**Product: small electromagnet crane robot with a wired control box**

**Who and why**
- School workshops and technology clubs need a table-top vehicle that shows what electromagnets and motors do.
- Learners drive up to loose steel screws, pick them up, carry them and drop them.
- Every function has its own switch. A learner can trace each circuit by eye, with no programming.

**What it must do**
- Drive at 0.15 to 0.3 m/s and turn on the spot.
- Pick up at least 5 g of 3 x 25 mm steel screws, lift them at least 25 mm and let go when switched off.
- Pick up at least 200 mm in front of the vehicle when the crane points ahead, and cover a strip at least 250 mm wide without driving.
- Pass over screws with 6 mm heads lying under its body.

**Duty and safety**
- Indoors, on tables and floors.
- Load raised and magnet on for a whole lesson, with no burnt fingers and no cut-out.
- 90 minutes on one charge with everything switched on.
- 12 V, carried on board and recharged in place without tools. A short circuit on the charging leads must do no harm.
- Learners will hold switches on too long and push the crane against its limits. Neither may break it.

**Size and mass**
- Shelf space for the vehicle, crane ahead and cable unplaced: 550 x 220 x 360 mm, in any lifting position.
- At most 3 kg with the control box.

**Business**
- 120 a year, built by a small workshop.
- Unit cost up to €300.
- At most €500 for tooling over the whole product, so parts must be changeable between batches.

## Design

## What the brief asks in numbers

The lift is the hard part. The returning weight of an unpowered crane adds to the payload. I trim the tip 4.5 g heavy, so 5 g of screws makes 9.5 g, or 0.093 N, to raise. The lift must hold that for a whole lesson.

Everything else follows from reach. A magnet 300 mm from the slewing axis gives learners' hands a long lever, and the vehicle must still turn on the spot.

## Lifting with a second electromagnet

| Option | At the brief's limits | Verdict |
|---|---|---|
| Motor winch | Ample force, but needs end switches, a fourth reversing switch and another gearmotor | Costs more and hides the action |
| Solenoid, upright mast, 300 mm front arm, 147 mm cord arm | 0.093 x 300/147 = 0.19 N | More than a cool-running coil gives |
| Solenoid, leaning mast, 152 and 147 mm arms | 0.093 x 152/147 = 0.096 N | Chosen |

The mast leans at 60°. Its pivot sits 246 mm up the slope, which is 123 mm further forward than its base. A nearly even seesaw then reaches 300 mm, and its tail ends above a solenoid standing almost on the slewing axis. The cord pulls nearly straight down.

The coil has 48 ohm: 12²/48 = 3 W, held as long as wanted. I estimate 0.17 N of pull and a surface just under 60 °C. Skin held against 51 °C can burn within a minute, so the coil stands in a slotted plastic guard, 5 mm clear of the winding and with no gap wider than 6 mm, too narrow for a fingertip. If all 3 W left evenly through the guard's 60 cm², a third of it slots, its outside would warm by 40 x 43/60 = 29 °C, to about 49 °C in a 20 °C room. In a room above 22 °C that passes 51 °C, so the guard needs more surface and its heat must be measured. The guard may also cost some lift by keeping the coil warmer. Twice the current would mean 12 W and about four times the temperature rise, which rules out continuous use.

The plunger travels 31 mm. Its 7 mm slug cannot pass the 6.5 mm guide, which stops the boom at the bottom. A washer landing on the guide stops it at the top, 1 mm short of a fixed steel plug. Gravity brings the boom back. An M14 nut wedged on the tail trims the balance.

Learners will push the boom, so it is aluminium. Pushed sideways at its tail, 159 mm out, it bends most at the pivot hole, where 29 mm³ of section modulus is left. PVC of the same section would yield at 50 x 29/159 = 9 N; aluminium takes 240 x 29/159 = 44 N. Its two ends are almost equally long, so its 45 g shift the balance by less than 0.1 g at the tip.

The magnet hangs on a pinned rod, so it stays plumb. Its pole travels from 4 to 36 mm above the floor. Its coil takes 12²/153 = 0.94 W. Over the magnet's 15 cm² of surface that is 0.063 W/cm², close to the lift coil's 3/43 = 0.070. By the same measure it warms by 40 x 0.063/0.070 = 36 °C, to about 56 °C in a 20 °C room. Learners can touch it and it has no guard, so it must run cooler, and its heat must be measured too.

## Slewing without winding up the leads

An upright 3.5 rpm gearmotor turns the crane's foot through a steel hub. The magnet moves at 0.37 rad/s x 300 mm = 110 mm/s, slow enough to aim. Rubber buffers stop the foot 29° each way.

A learner will hold the switch on, so the motor has a 0.3 Nm slip clutch. The buffer acts 15.9 mm from the axis: 0.3/0.0159 = 19 N. The stops are sized for 63 N, at 1 Nm, in case the clutch sticks. A hand reaches that with 1/0.3 = 3.3 N at the magnet's radius, and the clutch can't help at a stop. Stops, foot, mast, boom pivot, drop rod and fork must be sized anew for a learner's push. The slewing shaft comes with its motor, so the foot also needs a bearing of its own on the deck.

## Turning on the spot

A steered axle needs a linkage and a servo. Two separately driven rear wheels need only two reversing switches. The front wheels idle, but scrub sideways in a turn.

The wheelbase is 90 mm and the wheels run 78 mm from the centre line. The rear wheels must therefore carry √((90/78)² + 1) = 1.53 times the front load, or 60% of the weight.

The battery's centre lies 3 mm behind the rear axle. A lithium pack would be lighter, but needs protection electronics and more ballast; sealed lead-acid is cheaper and puts its 0.8 kg where it helps. A 290 g steel bar, 36 mm behind the axle, adds 290 x 126/90 = 406 g to the driven wheels. I estimate a 64% share with it and about 53% without. The aluminium boom, far ahead of the wheels, costs about 2 points of that against a PVC one.

## Power and switching

With everything on, the load is 11 W, or 0.92 A. A 2.3 Ah battery lasts 2.5 h on paper, and about 1.9 h after a quarter is taken off for the fast discharge.

Double-pole rockers reverse the motors directly and toggles feed the coils. Radio control would add cost and hide the circuits. Ten ribbon cores suffice: two for supply, six for motors and two for coils. All that leaves the plus pole, including the charging clip, passes a resettable 1.35 A fuse.

## Pieces for 120 a year without moulds

The €500 tooling limit rules out moulded parts. Every piece made here is cut from stock sheet, strip, bar, tube or cord.

| Pieces | Material | Process and what it asks |
|---|---|---|
| Chassis | 1.2 mm DC01 steel | Laser, bend, powder coat; one thickness, reliefs beside the tab |
| Mast, foot; post; axle blocks | Ash; maple; oak | Saw, drill, mill the seats; grain along the length |
| Boom | Aluminium bar | Saw and drill; cord hole's edges rounded |
| Drop rod, cheeks | PVC strip | Saw and drill; round holes only |
| Hub, pin, plunger, plug, magnet core, axles, collars | 11SMnPb30 | Turn; bores reamed, grooves open to a tool |
| Tip bush; cord stud | Brass; aluminium | Turn |
| Ballast | S235 flat bar | Saw, drill, tap, paint |
| Solenoid tube, guide; bobbin | PC; PA6 | Stock tube; turn from rod |
| Coil guard | PC | Turn from rod; mill the slots, lead notch and open back |
| Plunger head | Acetal | Saw, drill, tap |
| Battery walls; plate, box back, slew stops | PVC; ABS | Saw; laser; drill |
| Box face, top, bottom, ends, clamp block | Plywood | Laser or saw; glue lands left bare |
| Battery pads; wedge | Foam; rubber | Cut to size |

Bought: three gearmotors, four 70 x 20 mm kit wheels, battery, switches, winding wire, cable, clips and fasteners.

## Assembly order that leaves every screw reachable

1. Fit the slewing motor, battery walls, cable gland, tag strip and ballast to the chassis.
2. Slide the drive motors up into their open slots; fit axles and wheels.
3. Lower the battery and screw on its plate.
4. Build the crane on its foot, glue the guard over the coil with the lead in its notch, lower the crane onto the shaft and tighten the hub's screw through the foot's flank. Then fit the slew stops and their buffers.
5. Clip on the boom, hang the rod, tie the cord and trim the balance.
6. Build the box, wire it and close its back.

## Check against the brief

| Target | Verdict |
|---|---|
| 0.15 to 0.3 m/s | Met: 60 rpm x π x 70 mm = 0.22 m/s |
| Turn on the spot | To be tested; 64% estimated, 60% needed |
| Pick up 5 g | To be tested; about 8 g estimated with a hot bare coil, less inside its guard |
| Lift 25 mm | Met: 30 mm from a 6 mm screw head |
| Let go when off | To be tested; free-cutting steel keeps a little magnetism |
| 200 mm ahead | Met: at least 256 mm beyond the deck |
| 250 mm strip | Met: 290 mm with the boom raised |
| Own switches, circuits traced by eye | Switches met: five, for two drives, slewing, lift and magnet; tracing not met in the closed box, whose white back must become a clear one |
| Pass over 6 mm heads | Met under the body: 8.5 mm at the motor cap |
| On for a lesson | Not met by the bare magnet, about 56 °C estimated, nor by the guard in a room above 22 °C; coil and magnet to be tested; guard about 49 °C outside estimated at 20 °C, coil just under 60 °C bare. No cut-out: met, 0.92 A with everything on against the fuse's 1.35 A |
| 90 minutes | Met by calculation: about 1.9 h |
| 12 V, recharging, short circuit | 12 V and clip charging met; fuse trip to be tested |
| Switches held, crane pushed | Switches to be tested, clutch and buffers provided; push by hand not met |
| 550 x 220 x 360 mm | Met: at most about 485 x 181 x 321 mm over the whole lift |
| 3 kg | Met: 2.56 kg |
| €300 a unit, €500 tooling | Not costed; parts, workshop hours and tooling must be priced before release; stock sections, laser cutting, lead-acid and plain switches serve it |

Trade-offs I accept:
- The solenoid has little force in reserve. A 10 g load rises only while the coil is cool.
- Unpowered, the magnet hangs 4 mm above the floor, so the boom must be raised to drive among screws.
- The free ribbon is only about 0.75 m long, so the box has to follow the vehicle.

One weakness I can't accept: the parts that carry the boom, and the rod that hangs from it, aren't sized for a learner's push.

Next steps; all four hold up its release:
1. Wind the magnet for less current and test its grip, give the coil's guard more surface, then measure the heat of the coil, its guard and the magnet.
2. Settle the push to allow for, then work out the foot's bearing and the sizes of the crane's stops, supports and drop rod, which the model below doesn't have yet, and push-test them all.
3. Rebalance the boom for the stronger rod, then measure the 5 g lift with a hot coil and weigh the rear wheels' share.
4. Change the box's white back for a clear one, then price parts, workshop hours and tooling.

design.py (build123d, millimetres) builds the pieces and their assembly, and ends with product, the parts list, where each made piece names the folder of its shop programs. Its other words: bodies: what moves as one, the first standing still; joins: how the copies of a body hold; joints: a tree, each at 0 in the pose drawn; holds_by: the pair that keeps a setting, or hand, or load; loose: taken away before the rest moves; stops: copies that meet at the end of a range; couples: gears, screws, belts and cables; rolls: how it runs on the floor; cables: drawn only; order: each copy with the way it comes from, and how far; show: about six seconds of the product at work; along: threaded on before the wire is fixed; beside: lies by the product; in_place: wound, tied or threaded where it sits; carries: the load of its use; yearly: how many are made in a year; spec: the ratings, loads, sizes and flows of such a product. Part 1 of 2:

FILE: design.py
"""Electromagnet crane robot: a wheeled base, a slewing solenoid-lift boom and a wired control box."""
from math import acos, atan2, cos, degrees, hypot, radians, sin, tan

from build123d import *

# Chassis
deck_l, deck_w, deck_z, side_h, sheet, bend_r = 190, 105, 55, 42, 1.2, 1.2
bevel_l, bevel_h = 22, 36
axle_x, axle_z, slew_x, lead_x = 45, 35, -55, -7
tab_w, tab_end_w, relief_w, relief_l, gland_z = 44, 26, 2, 4, 22.5  # rear tab for the cable gland
ballast_l, ballast_w, ballast_h, ballast_z, ballast_pitch, ballast_tap = 74, 25, 20, 42.5, 26, 11  # loads the driven wheels, so that they steer
nose_hole, gland_hole, grommet_hole = 14.4, 12.5, 8
strip_x, strip_z, strip_t, tag_pitch, eye_z = 3, 34, 3, 8, 9  # solder tag strip inside the far side
inside_y = deck_w / 2 - sheet

# Screw holes: clearance and pilot by the screw's diameter
clear = {2: 2.4, 2.2: 2.7, 2.5: 2.7, 2.9: 3.4, 3: 3.2, 4: 4.5, 5: 5.5, 6: 6.4}
pilot = {2.2: 1.7, 2.5: 1.8, 2.9: 2.3, 3: 2.1}

# Gearmotors: 37 mm gearbox, M14 x 1 nose, 6 mm shaft; the drive shafts have an M3 cross hole
gearbox_d, gearbox_l, can_d, can_l, nose_d, nose_l = 37, 21, 28, 25, 14, 8.5
bore, shaft_d, shaft_l, shaft_pin, motor_tab = 6, 5.95, 20, 13.5, 9
slew_can_l, shaft_flat = 20, 0.5  # the slewing motor is shorter and has a D shaft
cap_l, cap_wall, cap_stretch, cap_room, cap_hole = 16, 1, 0.6, 3.3, 3  # stretched over its end, it covers the tabs

# Kit wheels, bought with tyre and bush
wheel_w, wheel_y, flange_d, flange_t, seat_d, dish_d, dish_h, web = 20, 68, 66, 1.5, 63, 58, 7, 2
hub_d, hub_in, hub_out, bush_d = 14, 6.5, 13.5, 10
tyre_d, tread_h, lugs, lug_w = 70, 1.2, 24, 5
tyre_w, bush_l, pin_z = wheel_w - 2 * flange_t, hub_in + hub_out, inside_y + shaft_pin - wheel_y
block_l, block_h, block_t = 50, 36, 12
spacer_af, axle_thread, axle_shank, journal_l, end_play = 10, 12, 24, 29.5, 0.3  # axle inside the wheel
spacer_l = wheel_y - hub_in - end_play - deck_w / 2
collar_d, collar_l = 12, 5

# Battery (sealed lead-acid case 70 x 47 x 98, 4.8 mm tabs) and its holder
battery_l, battery_w, battery_h, battery_x, lid_l, pole_y, pole_z = 98, 70, 47, -1, 9, 14, 38
holder_x, holder_l, wall_t, wall_h, white_t, holder_pitch, holder_depth = 47, 77, 8, 48, 2.5, 48, 16
pad_l, pad_w, pad_t, pad_gap = 60, 36, 3, 2  # foam on each wall grips the battery
lip_w, lip_h, stop_play, battery_stop_y, battery_stop_d = 10, 9, 0.5, 12, 8.5  # two lips behind it and an M5 cap head in front
lip_x, lip_y = battery_x + battery_l + stop_play, tab_w / 2 + relief_w + lip_w / 2
wall_y = (battery_w + wall_t) / 2 + pad_gap
clip_d, clip_l, red_clip_at, black_clip_at, black_clip_tilt = 9.5, 27, (4, -20), (16, 73.5), 126

# Slew stops
stop_x, stop_y, stop_l, stop_h, stop_t, stop_bevel, stop_pitch, stop_depth = -43, 24.5, 29, 15, 5, (11, 5), 14, 10
buffer_d, buffer_tip, buffer_t, buffer_x, buffer_z = 6, 5, 2, 4.5, 64.5  # rubber that meets the foot's flank

# Crane, measured from the slewing axis
slew_pose, boom_pose = -7, 8.5
foot_z, foot_h, foot_w, foot_tail = 63, 11, 28, 18
slew_hub_d, slew_hub_l, slew_hub_seat, foot_screw_l = 12, 9, 12.1, 10  # steel hub in the foot
mast_x, mast_l, mast_w, mast_t, mast_angle, pivot_s, notch_w, notch_l = -26.5, 262, 11, 9, 60, 246, 4, 11
mast_screw_s, mast_pilot_depth = foot_h / 2 / sin(radians(mast_angle)), 6.5
pin_d, pin_hole, pin_flange, washer_t = 4, 4.1, 14, 0.8  # the boom's pivot
spigot_d, spigot_l, spigot_seat, spigot_depth, spigot_tap = 3.9, 6, 4, 6.3, 6  # its end in the mast, tapped M2
eclip_groove, eclip_d, eclip_t, eclip_gap, eclip_slot, pin_land = 3.2, 7, 0.6, 2.7, 0.65, 1.5  # DIN 6799 3.2
coil_x, tube_d, tube_wall, tube_l, coil_d, coil_l, coil_z = -3.5, 9, 0.5, 103, 14, 93, 8
post_w, post_t, post_r, post_h, post_pilot_depth, tie_holes, tie_hole_d, lead_tie_z = 11, 12, 1.5, 103, 21, (34, 93), 3, 26
tie_w, tie_t = 2.5, 1
guard_d, guard_bore, guard_mouth, guard_lip, guard_open = foot_w, 24, 18.4, 2, 60  # keeps fingers off the coil; the post fills its open back
guard_slot_w, guard_slot_l, guard_slots, guard_notch = 4, 42, (27, 76), 6  # air slots in two rows, and a notch for the coil's lead
post_x, foot_top = coil_x + coil_d / 2 + tie_t + post_w / 2, foot_z + foot_h
lift, drop = 15, 16
tube_plug_d, guide_bore, guide_l, guide_rim = 7.8, 6.5, 4, 1  # the guide keeps the plunger in its tube
neck_d, neck_l, slug_d, slug_l = 6, lift + guide_l + drop, 7, 58
plug_l = tube_l + guide_rim - neck_l - slug_l - 1  # a fixed pole 1 mm under the drawn-in plunger holds the boom up
plunger_thread, undercut_d, undercut_l = 6.5, 3, 1.5  # M4
head_l, head_w, head_h, cord_d, cord_hole = 13, 12, 11, 1.2, 1.6
knot_z, pocket_d, pocket_depth = 7.5, 4, 9  # open pocket for the cord's knot
plunger_z = foot_top + tube_l + guide_rim + lift

# Boom, of aluminium bar, and drop rod, of wood-brown PVC strip; the rod is thicker by the play in its fork
bar_h, bar_w, rod_w, bar_r = 9, 6, 6.5, 0.5
front_arm, cord_arm, stud_arm, weight_arm, overhang, tail_arm = 152, 147, 136, 66, 6.5, 159
pin_flange_t, pin_l = (foot_w - bar_w - end_play) / 2 - mast_t, bar_w + end_play + washer_t
weight_af, weight_l, weight_bore, wedge_d, wedge_l = 22, 11, 11.8, 3, 17
weight_rise = ((weight_bore / 2 - bar_r) ** 2 - (bar_w / 2 - bar_r) ** 2) ** 0.5 - bar_h / 2 + bar_r
stud_d, stud_h, stud_neck_d, stud_neck_l, stud_hole = 5.5, 4, 4, 1.5, 3
cheek_l, cheek_t, cheek_top, rod_gap, rod_l = 28, 3, 7, 8, 260
tip_hole, tip_bush_d, tip_bush_bore, tip_bush_l = 3.5, 3.4, 2.1, rod_w  # keeps the fork open under its screw
disc_d, disc_t, pole_d, tang_d, tang_l, tang_hole, tang_depth = 23, 2, 8, 3.4, 10, 3.5, 11  # pole and tang
bobbin_d, bobbin_l, barrel_d, bobbin_t, winding_d = 21, 8, 10, 1, 21
load_places, load_tilt = ((-288, 2, 70), (-282.5, -3, 60), (-277, -8, 54)), 4  # steel screws on the floor, as the load

# Control box
box_place, box_turn = (164, -117.5, 0), -25
box_l, box_h, box_d, panel_t, end_t = 110, 66, 52, 3, 9
switch_x, rocker_z, toggle_z, top_rocker_y, ribbon_hole = 26, 32, 55.5, 34, (-40, 38)
bezel, cutout, paddle, rocker_depth, rock, throw = (25, 31), (21.4, 27.4), (18.5, 22.5), 16, 10, 12
back_pitch, back_depth = 40, 12  # screws of the back
core_d, bundle_d = 1.27, 4.8
clamp_bore, clamp_r, clamp_reach, clamp_y, clamp_z = 4.5, 4, 9, 36, 54  # the ribbon's clamp inside
clamp_block_l, clamp_block_h = 22, 16  # its screw faces the open back
side_d, end_h, end_x = box_d - panel_t - white_t, box_h - 2 * panel_t, (box_l - end_t) / 2

UP, DOWN = (Align.CENTER, Align.CENTER, Align.MIN), (Align.CENTER, Align.CENTER, Align.MAX)
CUT = Mode.SUBTRACT
SIDES = (-1, 1)


def turned(*profile):
    """A solid of revolution about z, from (radius, z) points."""
    with BuildPart() as part:
        with BuildSketch(Plane.XZ):
            Polygon(*profile, align=None)
        revolve(axis=Axis.Z)
    return part.part


def ring(outer, inner, length):
    with BuildPart() as part:
        Cylinder(outer / 2, length, align=UP)
        Hole(inner / 2)
    return part.part


def face_at(point, normal):
    """A place for a hole that is drilled against the normal."""
    return Plane(point, z_dir=normal).location


# ---- Base
holder_screws = [(holder_x + i * holder_pitch / 2, s * wall_y) for s in SIDES for i in SIDES]
stop_screws = [(stop_x + i * stop_pitch / 2, s * stop_y) for s in SIDES for i in SIDES]
strip_screws = [strip_x + i * tag_pitch for i in SIDES]
ballast_screws, battery_stop = [s * ballast_pitch / 2 for s in SIDES], (battery_x - stop_play - battery_stop_d / 2, battery_stop_y)
tab_holes = [(0, gland_z, gland_hole), *[(y, ballast_z, clear[4]) for y in ballast_screws]]
deck_holes = [(slew_x, 0, nose_hole), (lead_x, 0, grommet_hole), (*battery_stop, clear[5]),
              *[(x, y, clear[2.9]) for x, y in holder_screws], *[(x, y, clear[2.2]) for x, y in stop_screws]]


def make_chassis():
    with BuildPart() as part:
        with BuildSketch(Plane.YZ):
            RectangleRounded(deck_w, 2 * side_h + 20, bend_r + sheet, align=(Align.CENTER, Align.MAX))
            offset(amount=-sheet, mode=CUT)
        extrude(amount=deck_l / 2, both=True)
        with BuildSketch(Plane.XZ):
            half = [(deck_l / 2, 0), (deck_l / 2, bevel_h - side_h), (deck_l / 2 - bevel_l, -side_h)]
            Polygon(*[(-x, z) for x, z in half], *half[::-1], align=None)
            with Locations((axle_x, axle_z - deck_z - side_h / 2)):  # the drive motors slide in from below
                SlotCenterToCenter(side_h, nose_hole, rotation=90, mode=CUT)
            with Locations((-axle_x, axle_z - deck_z)):
                Circle(clear[6] / 2, mode=CUT)
        extrude(amount=deck_w, both=True, mode=Mode.INTERSECT)
        with Locations((deck_l / 2, 0, 0)):
            Box(2 * relief_l, tab_w + 2 * relief_w, 4 * sheet, mode=CUT)
        with BuildSketch(Plane.XZ) as tab:
            with Locations((deck_l / 2, 0)):
                Rectangle(relief_l, side_h, align=Align.MAX)
            fillet(tab.vertices().group_by(Axis.X)[-1].sort_by(Axis.Y)[-1], bend_r + sheet)
            with Locations((deck_l / 2 - sheet, -sheet)):
                RectangleRounded(2 * relief_l, 2 * side_h, bend_r, align=Align.MAX, mode=CUT)
        extrude(amount=tab_w / 2, both=True)
        with BuildSketch(Plane.YZ.offset(deck_l / 2)):
            for s in SIDES:
                Polygon((s * tab_w / 2, -relief_l), (s * tab_w / 2, -side_h), (s * tab_end_w / 2, -side_h), align=None)
        extrude(amount=2 * sheet, both=True, mode=CUT)
        with BuildSketch(*[Plane.XZ.offset(s * lip_y) for s in SIDES]) as lip:
            with Locations((deck_l / 2, -sheet)):
                Rectangle(lip_x + sheet - deck_l / 2, lip_h + sheet, align=Align.MIN)
            fillet(lip.vertices().group_by(Axis.X)[-1].sort_by(Axis.Y)[0], bend_r + sheet)
            with Locations((lip_x, 0)):
                RectangleRounded(lip_h, 2 * lip_h, bend_r, align=(Align.MAX, Align.MIN), mode=CUT)
        extrude(amount=lip_w / 2, both=True)
        for x, y, d in deck_holes:
            with Locations((x, y)):
                Hole(d / 2, 2 * sheet)
        for y, z, d in tab_holes:
            with Locations(face_at((deck_l / 2, y, z - deck_z), (1, 0, 0))):
                Hole(d / 2, 2 * sheet)
        with Locations(*[face_at((x, deck_w / 2, strip_z - deck_z), (0, 1, 0)) for x in strip_screws]):
            Hole(clear[2] / 2, 2 * sheet)
    return part.part


def make_ballast():
    with BuildPart() as part:
        Box(ballast_h, ballast_l, ballast_w, align=DOWN)
        with Locations(*[(0, y) for y in ballast_screws]):
            Hole(4 / 2, ballast_tap)  # M4
            Hole(3.3 / 2, ballast_tap + 2)
    return part.part


def make_axle_block():
    with BuildPart() as part:
        with Locations((0, deck_z - side_h - axle_z, 0)):
            Box(block_l, block_h, block_t, align=(Align.CENTER, Align.MIN, Align.MAX))
        Hole(clear[6] / 2)
    return part.part


def make_stub_axle():
    with BuildPart() as part:
        Cylinder(6 / 2, axle_shank, align=DOWN)  # M6
        with BuildSketch():  # takes a spanner
            RegularPolygon(spacer_af / 2, 6, major_radius=False)
        extrude(amount=spacer_l)
        Cylinder(shaft_d / 2, spacer_l + journal_l, align=UP)
        ends = part.edges().filter_by(GeomType.CIRCLE).sort_by(Axis.Z)
        chamfer([ends[0], ends[-1]], 0.6)
    return part.part


def set_ring(outer, length):
    with BuildPart() as part:
        add(ring(outer, bore, length))
        with Locations(face_at((0, outer / 2, length / 2), (0, 1, 0))):
            Hole(3 / 2, outer / 2)  # M3 set screw
    return part.part


def make_collar():
    return set_ring(collar_d, collar_l)


def make_battery_wall():
    with BuildPart() as part:
        Box(holder_l, wall_t, wall_h)
        with Locations(*[face_at((i * holder_pitch / 2, 0, s * wall_h / 2), (0, 0, s)) for i in SIDES for s in SIDES]):
            Hole(pilot[2.9] / 2, holder_depth)
    return part.part


def make_battery_plate():
    with BuildPart() as part:
        Box(holder_l, 2 * wall_y + wall_t, white_t, align=DOWN)
        with GridLocations(holder_pitch, 2 * wall_y, 2, 2):
            CounterSinkHole(clear[3] / 2, 6 / 2, counter_sink_angle=90)
    return part.part


def make_battery_pad():
    with BuildPart() as part:
        Box(pad_l, pad_w, pad_t, align=UP)
    return part.part


def make_slew_stop():
    with BuildPart() as part:
        with BuildSketch():
            Polygon((-stop_l / 2, 0), (stop_l / 2, 0), (stop_l / 2, stop_h), (stop_bevel[0] - stop_l / 2, stop_h),
                    (-stop_l / 2, stop_h - stop_bevel[1]), align=None)
        extrude(amount=stop_t / 2, both=True)
        with Locations(*[face_at((i * stop_pitch / 2, 0, 0), (0, -1, 0)) for i in SIDES]):
            Hole(pilot[2.2] / 2, stop_depth)
    return part.part


# ---- Crane
mast_place = Pos(mast_x, (mast_t - foot_w) / 2, 0) * Rot(0, mast_angle - 90, 0)  # on the foot
mast_screw = (mast_place * Pos(0, 0, mast_screw_s)).position


def make_foot():
    heel, lean = mast_w / 2 / sin(radians(mast_angle)), foot_h / tan(radians(mast_angle))
    with BuildPart() as part:
        with BuildSketch(Plane.XZ):
            Polygon((mast_x - heel, 0), (foot_tail, 0), (foot_tail, foot_h), (mast_x - heel - lean, foot_h), align=None)
        extrude(amount=foot_w / 2, both=True)
        with Locations(mast_place):  # slanted rebate for the mast
            Box(mast_w, mast_t, 4 * foot_h, mode=CUT)
        with Locations(face_at((0, 0, 0), (0, 0, -1))):
            CounterBoreHole(clear[6] / 2, slew_hub_seat / 2, slew_hub_l)
        with Locations(face_at((0, foot_w / 2, slew_hub_l / 2), (0, 1, 0))):
            Hole(clear[3] / 2, foot_w / 2)  # the hub's long set screw also keys it to the foot
        for d, place in (2.5, face_at((mast_screw.X, foot_w / 2, mast_screw.Z), (0, 1, 0))), (3, face_at((post_x, 0, 0), (0, 0, -1))):
            with Locations(place):
                CounterSinkHole(clear[d] / 2, d, counter_sink_angle=90)
    return part.part


def make_slew_hub():
    return set_ring(slew_hub_d, slew_hub_l)


def make_mast():
    toe = mast_w / 2 / tan(radians(mast_angle))
    with BuildPart() as part:
        with BuildSketch(Plane.XZ):
            Polygon((-mast_w / 2, toe), (mast_w / 2, -toe), (mast_w / 2, mast_l), (-mast_w / 2, mast_l), align=None)
            with Locations((0, mast_l)):
                SlotOverall(2 * notch_l, notch_w, rotation=90, mode=CUT)
        extrude(amount=mast_t / 2, both=True)
        with Locations(face_at((0, mast_t / 2, pivot_s), (0, 1, 0))):
            CounterBoreHole(clear[2] / 2, spigot_seat / 2, spigot_depth)
        with Locations(face_at((0, mast_t / 2, mast_screw_s), (0, 1, 0))):
            Hole(pilot[2.5] / 2, mast_pilot_depth)
    return part.part


def make_post():
    with BuildPart() as part:
        Box(post_w, post_t, post_h, align=UP)
        fillet(part.edges().filter_by(Axis.Z), post_r)
        with Locations(*[face_at((0, 0, z), (0, 1, 0)) for z in tie_holes]):
            Hole(tie_hole_d / 2)
        with Locations(face_at((0, 0, 0), (0, 0, -1))):
            Hole(pilot[3] / 2, post_pilot_depth)
    return part.part


def make_coil_guard():
    inside, mouth, neck = guard_bore / 2, guard_mouth / 2, tube_l - guard_lip
    with BuildPart() as part:
        add(turned((inside, 0), (guard_d / 2, 0), (guard_d / 2, tube_l), (mouth, tube_l), (mouth, neck), (inside, neck)))
        with BuildSketch():  # open toward the post
            Polygon((0, 0), *[(guard_d, s * guard_d * tan(radians(guard_open))) for s in SIDES], align=None)
        extrude(amount=2 * tube_l, mode=CUT)
        for a in range(90, 241, 30):
            with BuildSketch(Plane((0, 0, 0), x_dir=(0, 0, 1), z_dir=(cos(radians(a)), sin(radians(a)), 0))):
                with Locations(*[(z, 0) for z in guard_slots]):
                    SlotOverall(guard_slot_l, guard_slot_w)
            extrude(amount=guard_d, mode=CUT)
        with Locations((1.2, -guard_d / 2, lead_tie_z + 4)):  # the lead comes in here
            Box(guard_d / 2, guard_bore / 2, guard_notch, align=(Align.MIN, Align.CENTER, Align.CENTER), mode=CUT)
    return part.part


def make_solenoid_tube():
    return ring(tube_d, tube_d - 2 * tube_wall, tube_l)


def make_solenoid_plug():
    with BuildPart() as part:
        Cylinder(tube_plug_d / 2, plug_l, align=UP)
    return part.part


def make_plunger_guide():
    with BuildPart() as part:
        Cylinder(tube_d / 2, guide_rim, align=UP)
        Cylinder(tube_plug_d / 2, guide_l - guide_rim, align=DOWN)
        Hole(guide_bore / 2)
    return part.part


def make_plunger():
    with BuildPart() as part:
        Cylinder(undercut_d / 2, undercut_l, align=UP)
        with Locations((0, 0, undercut_l)):
            Cylinder(4 / 2, plunger_thread - undercut_l, align=UP)
        Cylinder(neck_d / 2, neck_l, align=DOWN)
        with Locations((0, 0, -neck_l)):
            Cylinder(slug_d / 2, slug_l, align=DOWN)
        ends = part.edges().filter_by(GeomType.CIRCLE).sort_by(Axis.Z)
        chamfer([ends[0], ends[-1]], 0.5)
    return part.part


def make_plunger_head():
    with BuildPart() as part:
        Box(head_l, head_w, head_h, align=UP)
        Hole(cord_hole / 2)
        with Locations(face_at((0, 0, 0), (0, 0, -1))):
            Hole(4 / 2, knot_z)  # M4
        with Locations(face_at((head_l / 2, 0, knot_z), (1, 0, 0))):
            Hole(pocket_d / 2, pocket_depth)
    return part.part


def strip_bar(plane, width, height, length):
    with BuildPart() as part:
        with BuildSketch(plane):
            RectangleRounded(width, height, bar_r)
        extrude(amount=length)
    return part.part


def make_boom():
    with BuildPart() as part:
        add(strip_bar(Plane.YZ.offset(-front_arm - overhang), bar_w, bar_h, overhang + front_arm + tail_arm))
        for x, d in (-front_arm, tip_hole), (0, pin_hole):
            with Locations(face_at((x, 0, 0), (0, 1, 0))):
                Hole(d / 2)
        for x, d in (stud_arm, stud_hole), (cord_arm, cord_hole):
            with Locations((x, 0)):
                Hole(d / 2)
    return part.part


def make_pivot_pin():
    with BuildPart() as part:
        Cylinder(spigot_d / 2, spigot_l, align=DOWN)
        Cylinder(pin_d / 2, pin_flange_t + pin_l + eclip_slot + pin_land, align=UP)
        chamfer(part.edges().sort_by(Axis.Z)[-1], 0.4)
        Cylinder(pin_flange / 2, pin_flange_t, align=UP)
        with Locations((0, 0, pin_flange_t + pin_l)):
            add(ring(pin_d, eclip_groove, eclip_slot), mode=CUT)
        with Locations(face_at((0, 0, -spigot_l), (0, 0, -1))):
            Hole(2 / 2, spigot_tap)  # M2
            Hole(1.6 / 2, spigot_tap + 1)
    return part.part


def make_tip_bush():
    return ring(tip_bush_d, tip_bush_bore, tip_bush_l)


def make_wedge():
    with BuildPart() as part:
        Cylinder(wedge_d / 2, wedge_l)
    return part.part


def make_cord_stud():
    with BuildPart() as part:
        Cylinder((stud_hole - 0.05) / 2, bar_h, align=DOWN)
        Cylinder(stud_neck_d / 2, stud_neck_l, align=UP)
        with Locations((0, 0, stud_neck_l)):
            Cylinder(stud_d / 2, stud_h, align=UP)
        chamfer(part.edges().sort_by(Axis.Z)[-1], 0.4)
    return part.part


def make_drop_rod():
    with BuildPart() as part:
        add(strip_bar(Plane.XY, bar_h, rod_w, rod_l))
        with Locations(face_at((0, 0, 0), (0, 0, -1))):
            Hole(tang_hole / 2, tang_depth)
    return part.part


def make_cheek():
    with BuildPart() as part:
        with Locations((0, 0, cheek_top)):
            Box(bar_h, cheek_t, cheek_l, align=DOWN)
        with Locations(face_at((0, 0, 0), (0, 1, 0))):
            Hole(clear[2] / 2)
    return part.part


def make_magnet_core():
    with BuildPart() as part:
        Cylinder(tang_d / 2, tang_l, align=UP)
        Cylinder(disc_d / 2, disc_t, align=DOWN)
        Cylinder((pole_d - 0.05) / 2, disc_t + bobbin_l, align=DOWN)
    return part.part


def make_magnet_bobbin():
    with BuildPart() as part:
        add(ring(bobbin_d, pole_d, bobbin_l))
        with Locations((0, 0, bobbin_t)):
            add(ring(bobbin_d, barrel_d, bobbin_l - 2 * bobbin_t), mode=CUT)
    return part.part

# ---- Control box
def make_box_face():
    with BuildPart() as part:
        with BuildSketch():
            Rectangle(box_l, box_h, align=(Align.CENTER, Align.MIN))
            with Locations(*[(s * switch_x, rocker_z) for s in SIDES]):
                Rectangle(*cutout, mode=CUT)
            with Locations(*[(s * switch_x, toggle_z) for s in SIDES]):
                Circle(clear[6] / 2, mode=CUT)
        extrude(amount=-panel_t)
    return part.part


def make_box_bottom():
    with BuildPart() as part:
        with Locations((0, panel_t)):
            Box(box_l, side_d, panel_t, align=(Align.CENTER, Align.MIN, Align.MAX))
    return part.part


def make_box_top():
    with BuildPart() as part:
        add(make_box_bottom())
        with Locations((0, top_rocker_y)):
            Box(*cutout[::-1], 2 * panel_t, mode=CUT)
        with Locations(ribbon_hole):
            Hole(grommet_hole / 2)
    return part.part


def make_box_end():
    with BuildPart() as part:
        Box(end_t, side_d, end_h)
        with Locations(*[face_at((0, side_d / 2, s * back_pitch / 2), (0, 1, 0)) for s in SIDES]):
            Hole(pilot[2.5] / 2, back_depth)
    return part.part


clamp_screw = (ribbon_hole[0] + clamp_reach, clamp_y - clamp_r, clamp_z)
block_centre = ((clamp_block_l - box_l) / 2 + end_t, clamp_screw[1], box_h - panel_t - clamp_block_h / 2)
block_hole = (clamp_screw[0] - block_centre[0], block_centre[2] - clamp_z, 0)


def make_clamp_block():
    with BuildPart() as part:
        Box(clamp_block_l, clamp_block_h, end_t, align=DOWN)
        with Locations(block_hole):
            Hole(pilot[2.2] / 2)
    return part.part


def make_box_back():
    with BuildPart() as part:
        Box(box_l, box_h, white_t, align=DOWN)
        with GridLocations(2 * end_x, back_pitch, 2, 2):
            CounterSinkHole(clear[2.5] / 2, 5 / 2, counter_sink_angle=90)
    return part.part


# ---- Bought parts
def cross_recess(d, z):
    with BuildPart() as part:
        with Locations((0, 0, z)):
            Box(d, d / 5, d / 3, align=DOWN)
            Box(d / 5, d, d / 3, align=DOWN)
    return part.part


def pan_screw(d, length, head_d, head_h):
    with BuildPart() as part:
        Cylinder(head_d / 2, head_h, align=UP)
        fillet(part.edges().sort_by(Axis.Z)[-1], head_h / 2)
        Cylinder(d / 2, length, align=DOWN)
        add(cross_recess(d, head_h), mode=CUT)
    return part.part


def wood_screw(d, length):
    with BuildPart() as part:
        add(turned((0, 0), (d, 0), (d / 2, -d / 2), (d / 2, 1.2 * d - length), (0.1, -length), (0, -length)))
        add(cross_recess(d, 0), mode=CUT)
    return part.part


def nut(d, flats, height):
    with BuildPart() as part:
        with BuildSketch():
            RegularPolygon(flats / 2, 6, major_radius=False)
        extrude(amount=height)
        add(turned((d / 2, 0), (flats / 2, 0), (flats / 2 + height * 0.8, height / 2), (flats / 2, height), (d / 2, height)), mode=Mode.INTERSECT)
    return part.part

def make_gearmotor(can):
    with BuildPart() as part:
        Cylinder(gearbox_d / 2, gearbox_l, align=DOWN)
        chamfer(part.edges().sort_by(Axis.Z)[-1], 1)
        Cylinder(can_d / 2, gearbox_l + can, align=DOWN)
        Cylinder(nose_d / 2, nose_l, align=UP)
        Cylinder(bore / 2, 2 * nose_l, mode=CUT)
        with Locations(*[(0, s * motor_tab, -gearbox_l - can) for s in SIDES]):
            Box(3, 0.5, 2.5, align=DOWN)
    return part.part


def make_motor_shaft():
    with BuildPart() as part:
        with Locations((0, 0, -nose_l)):
            Cylinder(shaft_d / 2, nose_l + shaft_l, align=UP)
        with Locations(face_at((0, 0, shaft_pin), (0, 1, 0))):
            Hole(3 / 2)
    return part.part


def make_slew_shaft():
    with BuildPart() as part:
        with Locations((0, 0, -nose_l)):
            Cylinder(shaft_d / 2, nose_l + shaft_l, align=UP)
        with Locations((0, shaft_d - shaft_flat, nose_l)):
            Box(shaft_d, shaft_d, shaft_l, align=UP, mode=CUT)
    return part.part


def make_motor_cap():
    with BuildPart() as part:
        Cylinder((can_d - cap_stretch) / 2 + cap_wall, cap_l, align=UP)
        fillet(part.edges().sort_by(Axis.Z)[0], cap_wall)
        with Locations((0, 0, cap_l)):
            Hole((can_d - cap_stretch) / 2, cap_l - cap_wall)
        with Locations(face_at((can_d / 2, 0, cap_wall + cap_room / 2), (1, 0, 0))):
            Hole(cap_hole / 2, 2 * cap_wall)
    return part.part


def make_wheel():
    floor, outer = wheel_w - dish_h, wheel_w - flange_t
    with BuildPart() as part:
        with BuildSketch(Plane.XZ) as section:  # the tyre lies between two flanges
            Polygon((bush_d / 2, -hub_in), (hub_d / 2, -hub_in), (hub_d / 2, floor - web), (dish_d / 2, floor - web), (dish_d / 2, 0), (flange_d / 2, 0),
                    (flange_d / 2, flange_t), (seat_d / 2, flange_t), (seat_d / 2, outer), (flange_d / 2, outer), (flange_d / 2, wheel_w),
                    (dish_d / 2, wheel_w), (dish_d / 2, floor), (hub_d / 2 + 0.5, floor), (hub_d / 2 - 0.5, hub_out), (bush_d / 2, hub_out), align=None)
            fillet(section.vertices().filter_by_position(Axis.Y, floor, floor).sort_by(Axis.X)[-1], 2)
        revolve(axis=Axis.Z)
        with Locations(face_at((0, 0, pin_z), (0, 1, 0))):
            Cylinder(clear[3] / 2, 2 * hub_d, mode=CUT)  # cross screw
    return part.part


def make_tyre():
    with BuildPart() as part:
        for row in (0, 1):  # two staggered rows of lugs
            with BuildSketch(Plane.XY.offset(flange_t + row * tyre_w / 2)):
                with PolarLocations(tyre_d / 2, lugs, start_angle=row * 180 / lugs):
                    Rectangle(4 * tread_h, lug_w)
                Circle(tyre_d / 2, mode=Mode.INTERSECT)
                Circle(tyre_d / 2 - tread_h)
                Circle(seat_d / 2, mode=CUT)
            extrude(amount=tyre_w / 2)
    return part.part


def make_hub_bush():
    with BuildPart() as part:
        add(ring(bush_d, bore, bush_l))
        with Locations(face_at((0, 0, hub_in + pin_z), (0, 1, 0))):
            Cylinder(clear[3] / 2, hub_d, mode=CUT)
    return part.part


def make_battery():
    with BuildPart() as part:
        Box(battery_l, battery_w, battery_h, align=(Align.MIN, Align.CENTER, Align.MIN))
        fillet(part.edges().filter_by(Axis.X) + part.edges().group_by(Axis.X)[-1], 2)
        with Locations((lid_l / 2, 0, battery_h)), GridLocations(0, 4, 1, 16):  # grip ribs round the lid
            Box(lid_l - 2, 1.5, 1, mode=CUT)
        with Locations(*[(lid_l / 2, s * battery_w / 2, battery_h - 4 * i) for s in SIDES for i in (1, 2, 3, 4)]):
            Box(lid_l - 2, 1, 1.5, mode=CUT)
        with Locations((0, 0, battery_h / 2 - 4)):  # valve cover
            Box(1, battery_w - 16, battery_h - 24, mode=CUT)
        with Locations(*[(0, s * pole_y, pole_z) for s in SIDES]):
            Box(2 * 6.4, 4.8, 0.8)
    return part.part


def make_receptacle():
    with BuildPart() as part:
        Box(7.5, 9, 3.5, align=(Align.MAX, Align.CENTER, Align.CENTER))
        fillet(part.edges().filter_by(Axis.X), 1)
        Box(2 * 6.4, 4.8, 0.75, mode=CUT)
    return part.part


def make_fuse():
    with BuildPart() as part:
        Box(3.5, 13, 9, align=(Align.CENTER, Align.MAX, Align.CENTER))
        fillet(part.edges().filter_by(Axis.Y), 1.2)
    return part.part


def grommet(panel):
    neck, rim, lip = grommet_hole / 2, grommet_hole / 2 + 1.5, 1.5
    return turned((2.75, lip), (rim, lip), (rim, 0), (neck, 0), (neck, -panel), (rim, -panel), (rim, -panel - lip), (2.75, -panel - lip))


def make_clip():  # a crocodile clip in its boot, for charging
    r = clip_d / 2
    with BuildPart() as part:
        with BuildSketch(Plane.XZ) as section:
            Polygon((0, 0), (2.2, 0), (2.2, 3), (r, 3), (r, 14), (3, clip_l), (0, clip_l), align=None)
            fillet(section.vertices().group_by(Axis.X)[-1], 2)
        revolve(axis=Axis.Z)
    return part.part


def make_cap_screw():  # M5 x 12
    with BuildPart() as part:
        Cylinder(battery_stop_d / 2, 5, align=UP)
        Cylinder(5 / 2, 12, align=DOWN)
        with BuildSketch(Plane.XY.offset(5)):
            RegularPolygon(4 / 2, 6, major_radius=False)
        extrude(amount=-2.5, mode=CUT)
    return part.part


def make_eclip():
    with BuildPart() as part:
        add(ring(eclip_d, eclip_groove, eclip_t))
        Box(eclip_d, eclip_gap, eclip_t, align=(Align.MIN, Align.CENTER, Align.MIN), mode=CUT)
    return part.part


def make_gland():
    with BuildPart() as part:
        Cylinder(12 / 2, 8, align=DOWN)  # M12 x 1.5
        Cylinder(12 / 2, 12, align=UP)
        add(nut(6, 15, 4))
        with Locations((0, 0, 9)):
            add(nut(6, 15, 13))
        Hole(bundle_d / 2)
    return part.part


def make_tag_strip():
    with BuildPart() as part:
        Box(4 * tag_pitch, 14, strip_t, align=UP)
        with GridLocations(2 * tag_pitch, 0, 2, 1):
            Hole(clear[2] / 2)
        with Locations((0, -5.5, 0)), GridLocations(tag_pitch, 0, 4, 1):
            Box(4.5, 0.6, eye_z + 2.5, align=UP)
        with Locations((0, 0, eye_z)), GridLocations(tag_pitch, 0, 4, 1):
            Cylinder(1.3, 14, rotation=(90, 0, 0), mode=CUT)
    return part.part


def make_diode():  # its leads bent to the strip's pitch
    with BuildPart() as part:
        with BuildLine():
            FilletPolyline((-tag_pitch / 2, 10), (-tag_pitch / 2, 0), (tag_pitch / 2, 0), (tag_pitch / 2, 10), radius=1)
        with BuildSketch(Plane((-tag_pitch / 2, 10, 0), z_dir=(0, 1, 0))):
            Circle(0.4)
        sweep()
        Cylinder(2.7 / 2, 5, rotation=(0, 90, 0))
    return part.part


def cable_tie(d, reach=0):
    """Drawn tight once round a diameter d, and on through a hole at reach."""
    with BuildPart() as part:
        with BuildSketch():
            if reach:
                Rectangle(reach + tie_t / 2, d + 2 * tie_t, align=(Align.MIN, Align.CENTER))
                Rectangle(reach - tie_t / 2, d, align=(Align.MIN, Align.CENTER), mode=CUT)
            Circle(d / 2 + tie_t)
            Circle(d / 2, mode=CUT)
        extrude(amount=tie_w / 2, both=True)
        with Locations((0, -d / 2 - 2.2, 0)):
            Box(5, 4, 4.5)
    return part.part


def make_solenoid_winding():
    with BuildPart() as part:
        add(ring(coil_d, tube_d, coil_l))
        fillet(part.edges().filter_by(GeomType.CIRCLE).sort_by(SortBy.RADIUS)[-2:], 1.2)
    return part.part


def make_cable_clamp():
    with BuildPart() as part:
        with BuildSketch():
            Circle(clamp_r)
            with Locations((-clamp_r, 0)):
                Rectangle(2.5, clamp_reach + 4, align=(Align.MIN, Align.MAX))
            Circle(clamp_bore / 2, mode=CUT)
        extrude(amount=4, both=True)
        with Locations(face_at((0, -clamp_reach, 0), (1, 0, 0))):
            Hole(clear[2.2] / 2)
    return part.part


def make_rocker_body():
    w, l = cutout[0] - 0.4, cutout[1] - 0.4
    with BuildPart() as part:
        Box(*bezel, 2, align=UP)
        chamfer(part.edges().group_by(Axis.Z)[-1], 0.8)
        Box(w, l, rocker_depth, align=DOWN)
        with BuildSketch(Plane.YZ):  # snap wings
            for s in SIDES:
                Polygon((s * l / 2, -panel_t), (s * (l / 2 + 0.9), -panel_t), (s * l / 2, -panel_t - 6), align=None)
        extrude(amount=4, both=True)
        with BuildSketch(Plane.XY.offset(-4)):
            RectangleRounded(paddle[0] + 0.6, paddle[1] + 2, 2)
        extrude(amount=6, mode=CUT)
        with Locations((0, 0, -rocker_depth)), GridLocations(10, 8, 2, 3):
            Box(4.8, 0.8, 7, align=DOWN)
    return part.part


def make_rocker_paddle():
    half = paddle[1] / 2
    with BuildPart() as part:
        with BuildSketch(Plane.YZ):
            with BuildLine():
                Polyline((-half, 7), (-half, -2), (0, -4), (half, -2), (half, 7))
                ThreePointArc((half, 7), (0, 5), (-half, 7))
            make_face()
        extrude(amount=paddle[0] / 2, both=True)
        fillet(part.edges().filter_by(Axis.Z), 1.8)
    return part.part


def make_toggle_body():
    with BuildPart() as part:
        Box(13, 8, 10, align=DOWN)
        add(ring(6, 4, 9))  # M6 x 0.75
        with Locations((0, 0, -10)), GridLocations(4.7, 0, 2, 1):
            Box(0.8, 2, 4, align=DOWN)
    return part.part


def make_toggle_lever():
    with BuildPart() as part:
        Sphere(2)
        Cylinder(1, 9.5, align=UP)
    return part.part


def make_toggle_cap():
    with BuildPart() as part:
        with Locations((0, 0, 5.5)):
            Cone(1.8, 2.4, 10, align=UP)
        fillet(part.edges().sort_by(Axis.Z)[-1], 1.8)
        Cylinder(1.9 / 2, 9.5, align=UP, mode=CUT)
    return part.part


# ---- Places
def at(place, x=0, y=0, z=0):
    return (place * Pos(x, y, z)).position


def way(place, x, y, z):
    return at(place, x, y, z) - place.position


def outward(x, y, z):
    """On the near side and on the far side, with z pointing out and y up."""
    return [Pos(x, -y, z) * Rot(90, 0, 0), Pos(x, y, z) * Rot(0, 0, 180) * Rot(90, 0, 0)]


NEAR, FAR, FLIP = Rot(90, 0, 0), Rot(-90, 0, 0), Rot(180, 0, 0)  # turn a piece's z to -y, +y, -z
drives, blocks = outward(axle_x, inside_y, axle_z), outward(-axle_x, inside_y, axle_z)
rears, fronts = outward(axle_x, wheel_y, axle_z), outward(-axle_x, wheel_y, axle_z)
collars = [p * Pos(0, 0, hub_out + end_play) * Rot(0, 0, 180) for p in fronts]
slewer = Pos(slew_x, 0, deck_z - sheet)
motor_cap = slewer * Pos(0, 0, -gearbox_l - slew_can_l - cap_room - cap_wall)
buffers = [Pos(slew_x + buffer_x, s * (stop_y - stop_t / 2), buffer_z) * Rot(-90 * s, 0, 0) for s in SIDES]
strip = Pos(strip_x, inside_y, strip_z) * NEAR
gland = Pos(deck_l / 2, 0, gland_z) * Rot(0, 90, 0)
ballast = Pos(deck_l / 2 - sheet, 0, ballast_z) * Rot(0, 90, 0)
battery = Pos(battery_x, 0, deck_z)
plus_pole, minus_pole = [battery * Pos(0, s * pole_y, pole_z) for s in (1, -1)]
fuse = plus_pole * Pos(-4, -4.5, 0)
pads = [p * FLIP for p in outward(holder_x, battery_w / 2 + pad_gap, deck_z + battery_h / 2)]
red_clip = Pos(*red_clip_at, deck_z + battery_h + clip_d / 2) * Rot(0, 0, 4) * FAR
black_clip = Pos(black_clip_at[0], -wall_y - (wall_t + clip_d) / 2, black_clip_at[1]) * Rot(0, black_clip_tilt, 0)
crane = Pos(slew_x, 0, 0) * Rot(0, 0, slew_pose)
foot = crane * Pos(0, 0, foot_z)
mast = foot * mast_place
solenoid, plunger = crane * Pos(coil_x, 0, foot_top), crane * Pos(coil_x, 0, plunger_z)
pivot = crane * Pos(mast_x - pivot_s * cos(radians(mast_angle)), 0, foot_z + pivot_s * sin(radians(mast_angle)))
pin = pivot * Pos(0, mast_t - foot_w / 2, 0) * FAR
boom = pivot * Rot(0, boom_pose, 0)
tip = boom * Pos(-front_arm, 0, 0) * Rot(0, -boom_pose, 0)
magnet = tip * Pos(0, 0, -rod_gap - rod_l)
cheek_y = tip_bush_l / 2 + cheek_t
loads = [crane * Pos(x, y, 3) * Rot(0, 0, turn) * Rot(0, 90 - load_tilt, 0) for x, y, turn in load_places]
box = Pos(box_place) * Rot(0, 0, box_turn)
box_ends = [box * Pos(s * end_x, panel_t + side_d / 2, box_h / 2) * Rot(0, 90 + 90 * s, 0) for s in SIDES]
back = box * Pos(0, box_d, box_h / 2) * FAR
rockers = [*[box * Pos(s * switch_x, 0, rocker_z) * NEAR for s in SIDES], box * Pos(0, top_rocker_y, box_h) * Rot(0, 0, 90)]
toggles = [box * Pos(s * switch_x, panel_t, toggle_z) * NEAR * Rot(0, 0, 90 + 90 * s) for s in SIDES]
levers = [p * Pos(0, 0, 7.5) * Rot(0, throw, 0) for p in toggles]

if __name__ == "__main__":
    gearmotor, motor_nut, wheel, tyre, bush = make_gearmotor(can_l), nut(nose_d, 21, 7), make_wheel(), make_tyre(), make_hub_bush()
    assembly = Compound(children=[
        Pos(0, 0, deck_z) * make_chassis(),  # Chassis-1
        *[p * gearmotor for p in drives],  # Drive motor
        *[p * make_motor_shaft() for p in drives],  # Drive shaft
        slewer * make_gearmotor(slew_can_l),  # Slew motor-1
        slewer * Rot(0, 0, slew_pose) * make_slew_shaft(),  # Slew shaft-1
        motor_cap * make_motor_cap(),  # Motor cap-1
        *[p * Pos(0, 0, sheet) * motor_nut for p in (*drives, slewer)],  # Motor nut
        *[p * make_axle_block() for p in blocks],  # Axle block
        *[p * Pos(0, 0, sheet) * make_stub_axle() for p in blocks],  # Stub axle
        *[p * Pos(0, 0, -block_t) * FLIP * ring(12, 6.4, 1.6) for p in blocks],  # Axle washer
        *[p * Pos(0, 0, -block_t - 1.6) * FLIP * nut(6, 10, 7) for p in blocks],  # Axle nut
        *[p * wheel for p in rears + fronts],  # Wheel
        *[p * tyre for p in rears + fronts],  # Tyre
        *[p * Pos(0, 0, -hub_in) * bush for p in rears + fronts],  # Hub bush
        *[p * Pos(0, hub_d / 2, pin_z) * FAR * pan_screw(3, 12, 5.6, 2.4) for p in rears],  # Wheel screw
        *[p * make_collar() for p in collars],  # Collar
        *[p * Pos(0, shaft_d / 2 + 3, collar_l / 2) * FAR * Cylinder(1.5, 3, align=DOWN) for p in collars],  # Set screw
        *[Pos(stop_x, s * stop_y, deck_z) * NEAR * make_slew_stop() for s in SIDES],  # Slew stop
        *[Pos(x, y, deck_z - sheet) * FLIP * pan_screw(2.2, 9.5, 4.2, 1.8) for x, y in stop_screws],  # Stop screw
        *[p * Cone(buffer_tip / 2, buffer_d / 2, buffer_t, align=DOWN) for p in buffers],  # Stop buffer
        *[Pos(holder_x, s * wall_y, deck_z + wall_h / 2) * make_battery_wall() for s in SIDES],  # Battery wall
        *[Pos(x, y, deck_z - sheet) * FLIP * pan_screw(2.9, 13, 5.5, 2.4) for x, y in holder_screws],  # Wall screw
        battery * make_battery(),  # Battery-1
        Pos(*battery_stop, deck_z) * make_cap_screw(),  # Battery stop-1
        Pos(*battery_stop, deck_z - sheet) * FLIP * nut(5, 8, 6.2),  # Battery stop nut-1
        *[p * make_battery_pad() for p in pads],  # Battery pad
        *[p * make_receptacle() for p in (plus_pole, minus_pole)],  # Receptacle
        fuse * make_fuse(),  # Fuse-1
        Pos(holder_x, 0, deck_z + wall_h + white_t) * make_battery_plate(),  # Battery plate-1
        *[Pos(x, y, deck_z + wall_h + white_t) * wood_screw(3, 16) for x, y in holder_screws],  # Plate screw
        red_clip * make_clip(),  # Red clip-1
        black_clip * make_clip(),  # Black clip-1
        strip * make_tag_strip(),  # Tag strip-1
        *[Pos(x, deck_w / 2, strip_z) * FAR * pan_screw(2, 8, 4, 1.6) for x in strip_screws],  # Strip screw
        *[Pos(x, inside_y - strip_t, strip_z) * NEAR * nut(2, 4, 2.2) for x in strip_screws],  # Strip nut
        *[strip * Pos((1 + s) / 2 * tag_pitch, -13, eye_z + 0.9 * s) * make_diode() for s in SIDES],  # Diode
        Pos(lead_x, 0, deck_z) * grommet(sheet),  # Grommet-1
        gland * make_gland(),  # Cable gland-1
        gland * Pos(0, 0, -sheet) * FLIP * Rot(0, 0, 30) * nut(12, 18, 6),  # Gland nut-1
        ballast * make_ballast(),  # Ballast-1
        *[ballast * Pos(0, y, sheet) * pan_screw(4, 10, 8, 3.1) for y in ballast_screws],  # Ballast screw
        foot * make_foot(),  # Foot-1
        foot * make_slew_hub(),  # Slew hub-1
        foot * Pos(0, shaft_d / 2 - shaft_flat + foot_screw_l, slew_hub_l / 2) * FAR * Cylinder(1.5, foot_screw_l, align=DOWN),  # Foot screw-1
        mast * make_mast(),  # Mast-1
        crane * Pos(post_x, 0, foot_top) * make_post(),  # Post-1
        foot * Pos(mast_screw.X, foot_w / 2, mast_screw.Z) * FAR * wood_screw(2.5, 25),  # Crane screw-1
        foot * Pos(post_x, 0, 0) * FLIP * wood_screw(3, 30),  # Post screw-1
        solenoid * make_solenoid_tube(),  # Solenoid tube-1
        solenoid * Pos(0, 0, tube_l) * make_plunger_guide(),  # Plunger guide-1
        solenoid * make_solenoid_plug(),  # Solenoid plug-1
        solenoid * Pos(0, 0, coil_z) * make_solenoid_winding(),  # Solenoid winding-1
        *[solenoid * Pos(0, 0, z) * cable_tie(coil_d, post_x - coil_x) for z in tie_holes],  # Post tie
        solenoid * Pos(0, 0, lead_tie_z) * Rot(0, 0, 25) * cable_tie(coil_d),  # Lead tie-1
        solenoid * make_coil_guard(),  # Coil guard-1
        plunger * make_plunger(),  # Plunger-1
        plunger * ring(12, 4.3, 1),  # Plunger washer-1
        plunger * Pos(0, 0, 1) * make_plunger_head(),  # Plunger head-1
        boom * make_boom(),  # Boom-1
        pin * make_pivot_pin(),  # Pivot pin-1
        pin * Pos(0, 0, -mast_t) * FLIP * pan_screw(2, 8, 4, 1.6),  # Pivot screw-1
        pin * Pos(0, 0, pin_flange_t + pin_l - washer_t) * ring(9, 4.3, washer_t),  # Pivot washer-1
        pin * Pos(0, 0, pin_flange_t + pin_l) * make_eclip(),  # Pivot clip-1
        boom * Pos(weight_arm - weight_l / 2, 0, weight_rise) * Rot(0, 90, 0) * nut(weight_bore, weight_af, weight_l),  # Counterweight-1
        boom * Pos(weight_arm, 0, (bar_h / 2 + weight_rise + weight_bore / 2) / 2) * Rot(0, 90, 0) * make_wedge(),  # Wedge-1

        boom * Pos(stud_arm, 0, bar_h / 2) * make_cord_stud(),  # Cord stud-1
        magnet * make_drop_rod(),  # Drop rod-1
        *[tip * Pos(0, s * (cheek_y - cheek_t / 2), 0) * make_cheek() for s in SIDES],  # Cheek
        tip * Pos(0, -cheek_y, 0) * NEAR * pan_screw(2, 16, 4, 1.6),  # Tip screw-1
        tip * Pos(0, tip_bush_l / 2, 0) * NEAR * make_tip_bush(),  # Tip bush-1
        tip * Pos(0, cheek_y, 0) * FAR * nut(2, 4, 2.2),  # Pivot nut-1
        magnet * make_magnet_core(),  # Magnet core-1
        magnet * Pos(0, 0, -disc_t - bobbin_l) * make_magnet_bobbin(),  # Magnet bobbin-1
        magnet * Pos(0, 0, bobbin_t - disc_t - bobbin_l) * ring(winding_d, barrel_d, bobbin_l - 2 * bobbin_t),  # Magnet winding-1
        magnet * Pos(0, 0, -disc_t - 2.3) * Rot(0, 0, 10) * cable_tie(winding_d),  # Magnet tie-1
        *[p * wood_screw(3, 25) for p in loads],  # Load screw
        box * NEAR * make_box_face(),  # Box face-1
        box * Pos(0, 0, panel_t) * make_box_bottom(),  # Box bottom-1
        box * Pos(0, 0, box_h) * make_box_top(),  # Box top-1
        *[p * make_box_end() for p in box_ends],  # Box end
        box * Pos(*ribbon_hole, box_h) * grommet(panel_t),  # Box grommet-1
        box * Pos(block_centre) * FAR * make_clamp_block(),  # Clamp block-1
        box * Pos(ribbon_hole[0], clamp_y, clamp_z) * Rot(0, 0, 90) * make_cable_clamp(),  # Cable clamp-1
        box * Pos(clamp_screw) * FAR * Pos(0, 0, 2.5) * pan_screw(2.2, 9.5, 4.2, 1.8),  # Clamp screw-1
        back * make_box_back(),  # Box back-1
        *[back * p * wood_screw(2.5, 12) for p in GridLocations(2 * end_x, back_pitch, 2, 2)],  # Back screw
        *[p * make_rocker_body() for p in rockers],  # Rocker switch
        *[p * make_rocker_paddle() for p in rockers],  # Rocker paddle
        *[p * make_toggle_body() for p in toggles],  # Toggle switch
        *[p * make_toggle_lever() for p in levers],  # Toggle lever
        *[p * make_toggle_cap() for p in levers],  # Toggle cap
        *[p * Pos(0, 0, panel_t) * ring(10.5, 6.2, 0.5) for p in toggles],  # Toggle washer

        *[p * Pos(0, 0, panel_t + 0.5) * nut(6, 8, 2) for p in toggles],  # Toggle nut
    ])


# ---- Wiring
def on(body, place, *points):
    return [(body, at(place, *p)) for p in points]


def base(*points):
    return [("base", Vector(p)) for p in points]


def cable(d, finish, stops):
    """Each stop is (body, point); the cable runs through it toward its neighbours."""
    p = [stops[0][1], *[point for _, point in stops], stops[-1][1]]
    return {"d": d, "finish": finish, "through": [
        [body, point, ((point - p[i]).normalized() if i else Vector()) + ((p[i + 2] - point).normalized() if i < len(stops) - 1 else Vector())]
        for i, (body, point) in enumerate(stops)]}


PLUS, SOLENOID, MINUS, MAGNET = range(4)  # the strip's tags; a diode lies across each coil, its anode on minus


def terminal(n):
    x = (n - 1.5) * tag_pitch
    return on("base", strip, (x, -5.5, eye_z), (x, 3, eye_z + 1), (x, 10, 16))


def motor_end(place, s, out=1):
    return on("base", place, *[(x, s * motor_tab, -gearbox_l - can_l - 2) for x in (0, out * gearbox_d / 3)])


def slew_end(s):  # out through the cap's hole
    return on("base", motor_cap, (0, s * motor_tab, cap_wall + 1.3), *[(x, s * 0.7, cap_wall + cap_room / 2) for x in (9, can_d / 2 + 4)])


def rocker_tab(n, pole, row):
    return on("base", rockers[n], (5 * pole, 8 * row, -rocker_depth - 6.5), (5 * pole, 8 * row, -rocker_depth - 10))


def toggle_tab(n, s):
    return on("base", toggles[n], (2.35 * s, 0, -13.5), (2.35 * s, 0, -18))


def through_deck(x, y):
    return base(*[(lead_x + x, y, deck_z + z) for z in (-7, -4, 3)])


# Ten-core ribbon, 26 AWG, in four loops, an arch and a fold: its middle line, and the way its cores lie across it
ribbon = [((129, 4, 14), (0, 1, 0)),
          *[((143 + r * sin(radians(a)), 10 + 13 * (n + a / 360), 1 + r - r * cos(radians(a))), (0, 1, 0))
            for n, r in enumerate((20, 17, 13, 21)) for a in range(30, 360, 60)],
          ((156, 56, 10), (0, 1, 0)), ((156, 44, 36), (0, 1, 0)), ((134, 32, 48), (0, 1, 0)), ((112, 26, 44), (0, 1, 0)), ((106, 18, 62), (0, 1, 0)),
          ((116, 10, 80), (0.3, 1, 0.2)), ((130, -2, 82), (0.5, 1, 0.3)), ((143, -20, 68), (0.8, 0.6, 0.2)),
          ((130, -34, 60), (0, 0.3, 1)), ((117, -46, 65), (-0.3, 0, 1)), ((130, -56, 73), (-0.4, 0, 1)), ((142, -61, 80), (-0.9, 0.3, 0.6))]
cores = {"black": (terminal(MINUS), rocker_tab(0, -1, 0)), "brown": (terminal(SOLENOID), toggle_tab(0, -1)), "red": (terminal(PLUS), rocker_tab(0, 1, 0)),
         "orange": (motor_end(drives[0], 1), rocker_tab(0, 1, 1)), "yellow": (motor_end(drives[0], -1), rocker_tab(0, -1, 1)),
         "green": (motor_end(drives[1], -1, -1), rocker_tab(1, 1, 1)), "blue": (motor_end(drives[1], 1, -1), rocker_tab(1, -1, 1)),  # it faces the other way
         "#7a55b0": (slew_end(1), rocker_tab(2, 1, 1)), "grey": (slew_end(-1), rocker_tab(2, -1, 1)),
         "white": (terminal(MAGNET), toggle_tab(1, -1))}
cables = []
for n, (colour, (vehicle_end, switch_end)) in enumerate(cores.items()):
    u, v = [(clamp_bore - core_d) / 2 * f(radians(36 * n)) for f in (cos, sin)]  # bunched in the gland and in the box
    x, y = ribbon_hole[0] + u, ribbon_hole[1] + v
    under_motors = base((axle_x + gearbox_d / 2, v, gland_z + 2 - u)) if 3 <= n <= 6 else base((15, v, 18 - u), (axle_x, v, 14 - u))
    cables.append(cable(core_d, f"{colour} plastic", vehicle_end + under_motors + on("base", gland, (u, v, -12), (u, v, 0), (u, v, 23))
                        + base(*[Vector(p) + Vector(across).normalized() * (n - 4.5) * core_d for p, across in ribbon])
                        + on("base", box, (x, y, box_h + 2), (x, y, box_h - 5), (x, clamp_y + v, clamp_z + 3), (x, clamp_y + v, clamp_z - 5), (x + 10, y + 2, 36)) + switch_end[::-1]))
links = [*[rocker_tab(n, s, 1) + rocker_tab(n, -s, -1)[::-1] for n in range(3) for s in SIDES],  # crossed, to reverse
         *[rocker_tab(n, s, 0) + rocker_tab(n + 1, s, 0)[::-1] for n in (0, 1) for s in SIDES],  # supply to the middle tabs
         *[rocker_tab(n, 1, 0) + toggle_tab(n, 1)[::-1] for n in (0, 1)]]
cables += [cable(core_d, "red plastic", link) for link in links]
fused, minus = on("base", fuse, (-1, -12, 0)), on("base", minus_pole, (-5, 0, 0))  # all that leaves the plus pole passes the fuse
cables += [
    cable(1.6, "red plastic", terminal(PLUS) + through_deck(-1.9, 0) + base((-8, 5, 72), (-9, 7, 87), (-16, 6, 98), (-26, 5, 96), (-18, 0, 92)) + fused),
    cable(1.6, "grey plastic", terminal(MINUS) + through_deck(1.9, 0) + base((-5, -4, 72), (-6, -8, 86)) + minus),
    # charging leads
    cable(1.4, "red plastic", fused + base((-10, -7, 91), (-10, -18, 92), (-2, -27, 104)) + on("base", red_clip, (0, 0, -3), (0, 0, 2))),
    cable(1.2, "black plastic", minus + base((-11, -6, 92), (-19, 8, 96), (-26, 9, 93), (-29, 8, 87), (-14, -6, 90), (-5, -30, 97), (3, -43, 97), (9, -49, 88)) + on("base", black_clip, (0, 0, -4), (0, 0, 2)))]
solenoid_lead = (through_deck(0, 1.4) + base((-13, 2, 68), (-15, -2, 83), (-32, -11, 95))
                 + on("crane", solenoid, (7, -12, lead_tie_z + 4), (1, -9, lead_tie_z + 3)))
magnet_lead = (through_deck(0, -1.4) + base((-14, -12, 64), (-28, -21, 72.5), (-46, -21, 76))
               + on("crane", crane, (-28, -18, 84), (-56, -17, 105), (-88, -14, 143), (-117, -8, 187), (-139, 0, 232))
               + on("boom", boom, *[(x, bar_w / 2 + 1.3, z) for x, z in ((-3, -18), (-9, -6), (-18, 0), (-28, 0))]))
cables += [cable(2.6, "white plastic", sheath) for sheath in (solenoid_lead, magnet_lead)]


def magnet_core_lead(e):  # cemented along the far faces of boom and rod, with a free bow behind the fork
    return (on("boom", boom, *[(x, bar_w / 2 + 0.4, e) for x in (-36, -44, 38 - front_arm, 30 - front_arm)], (18 - front_arm, 7, e))
            + on("rod", tip, (5 - e, 11, e - 7), (-e, 9, -22), (-e, rod_w / 2 + 0.4, -38), (-e, rod_w / 2 + 0.4, -46))
            + on("rod", magnet, *[(-e, rod_w / 2 + 0.4, z) for z in (30, 22)], (-e - 2, 5, 14), (-e - 7, 9, 2), (e - 7.5, 10 + e, -2), (e - 6.3, 8.4 + e, -5)))


cables += [cable(0.8, "copper", core) for core in (  # each sheath's two stranded 28 AWG cores, both on its middle line
    terminal(SOLENOID) + solenoid_lead + on("crane", solenoid, (0, -7.4, lead_tie_z), (1.5, -6.7, 20)),
    terminal(MINUS) + solenoid_lead + on("crane", solenoid, (-1, -7.3, lead_tie_z), (-1.5, -6.7, 22)),
    *[terminal(tag) + magnet_lead + magnet_core_lead(e) for e, tag in ((-0.6, MAGNET), (0.6, MINUS))])]
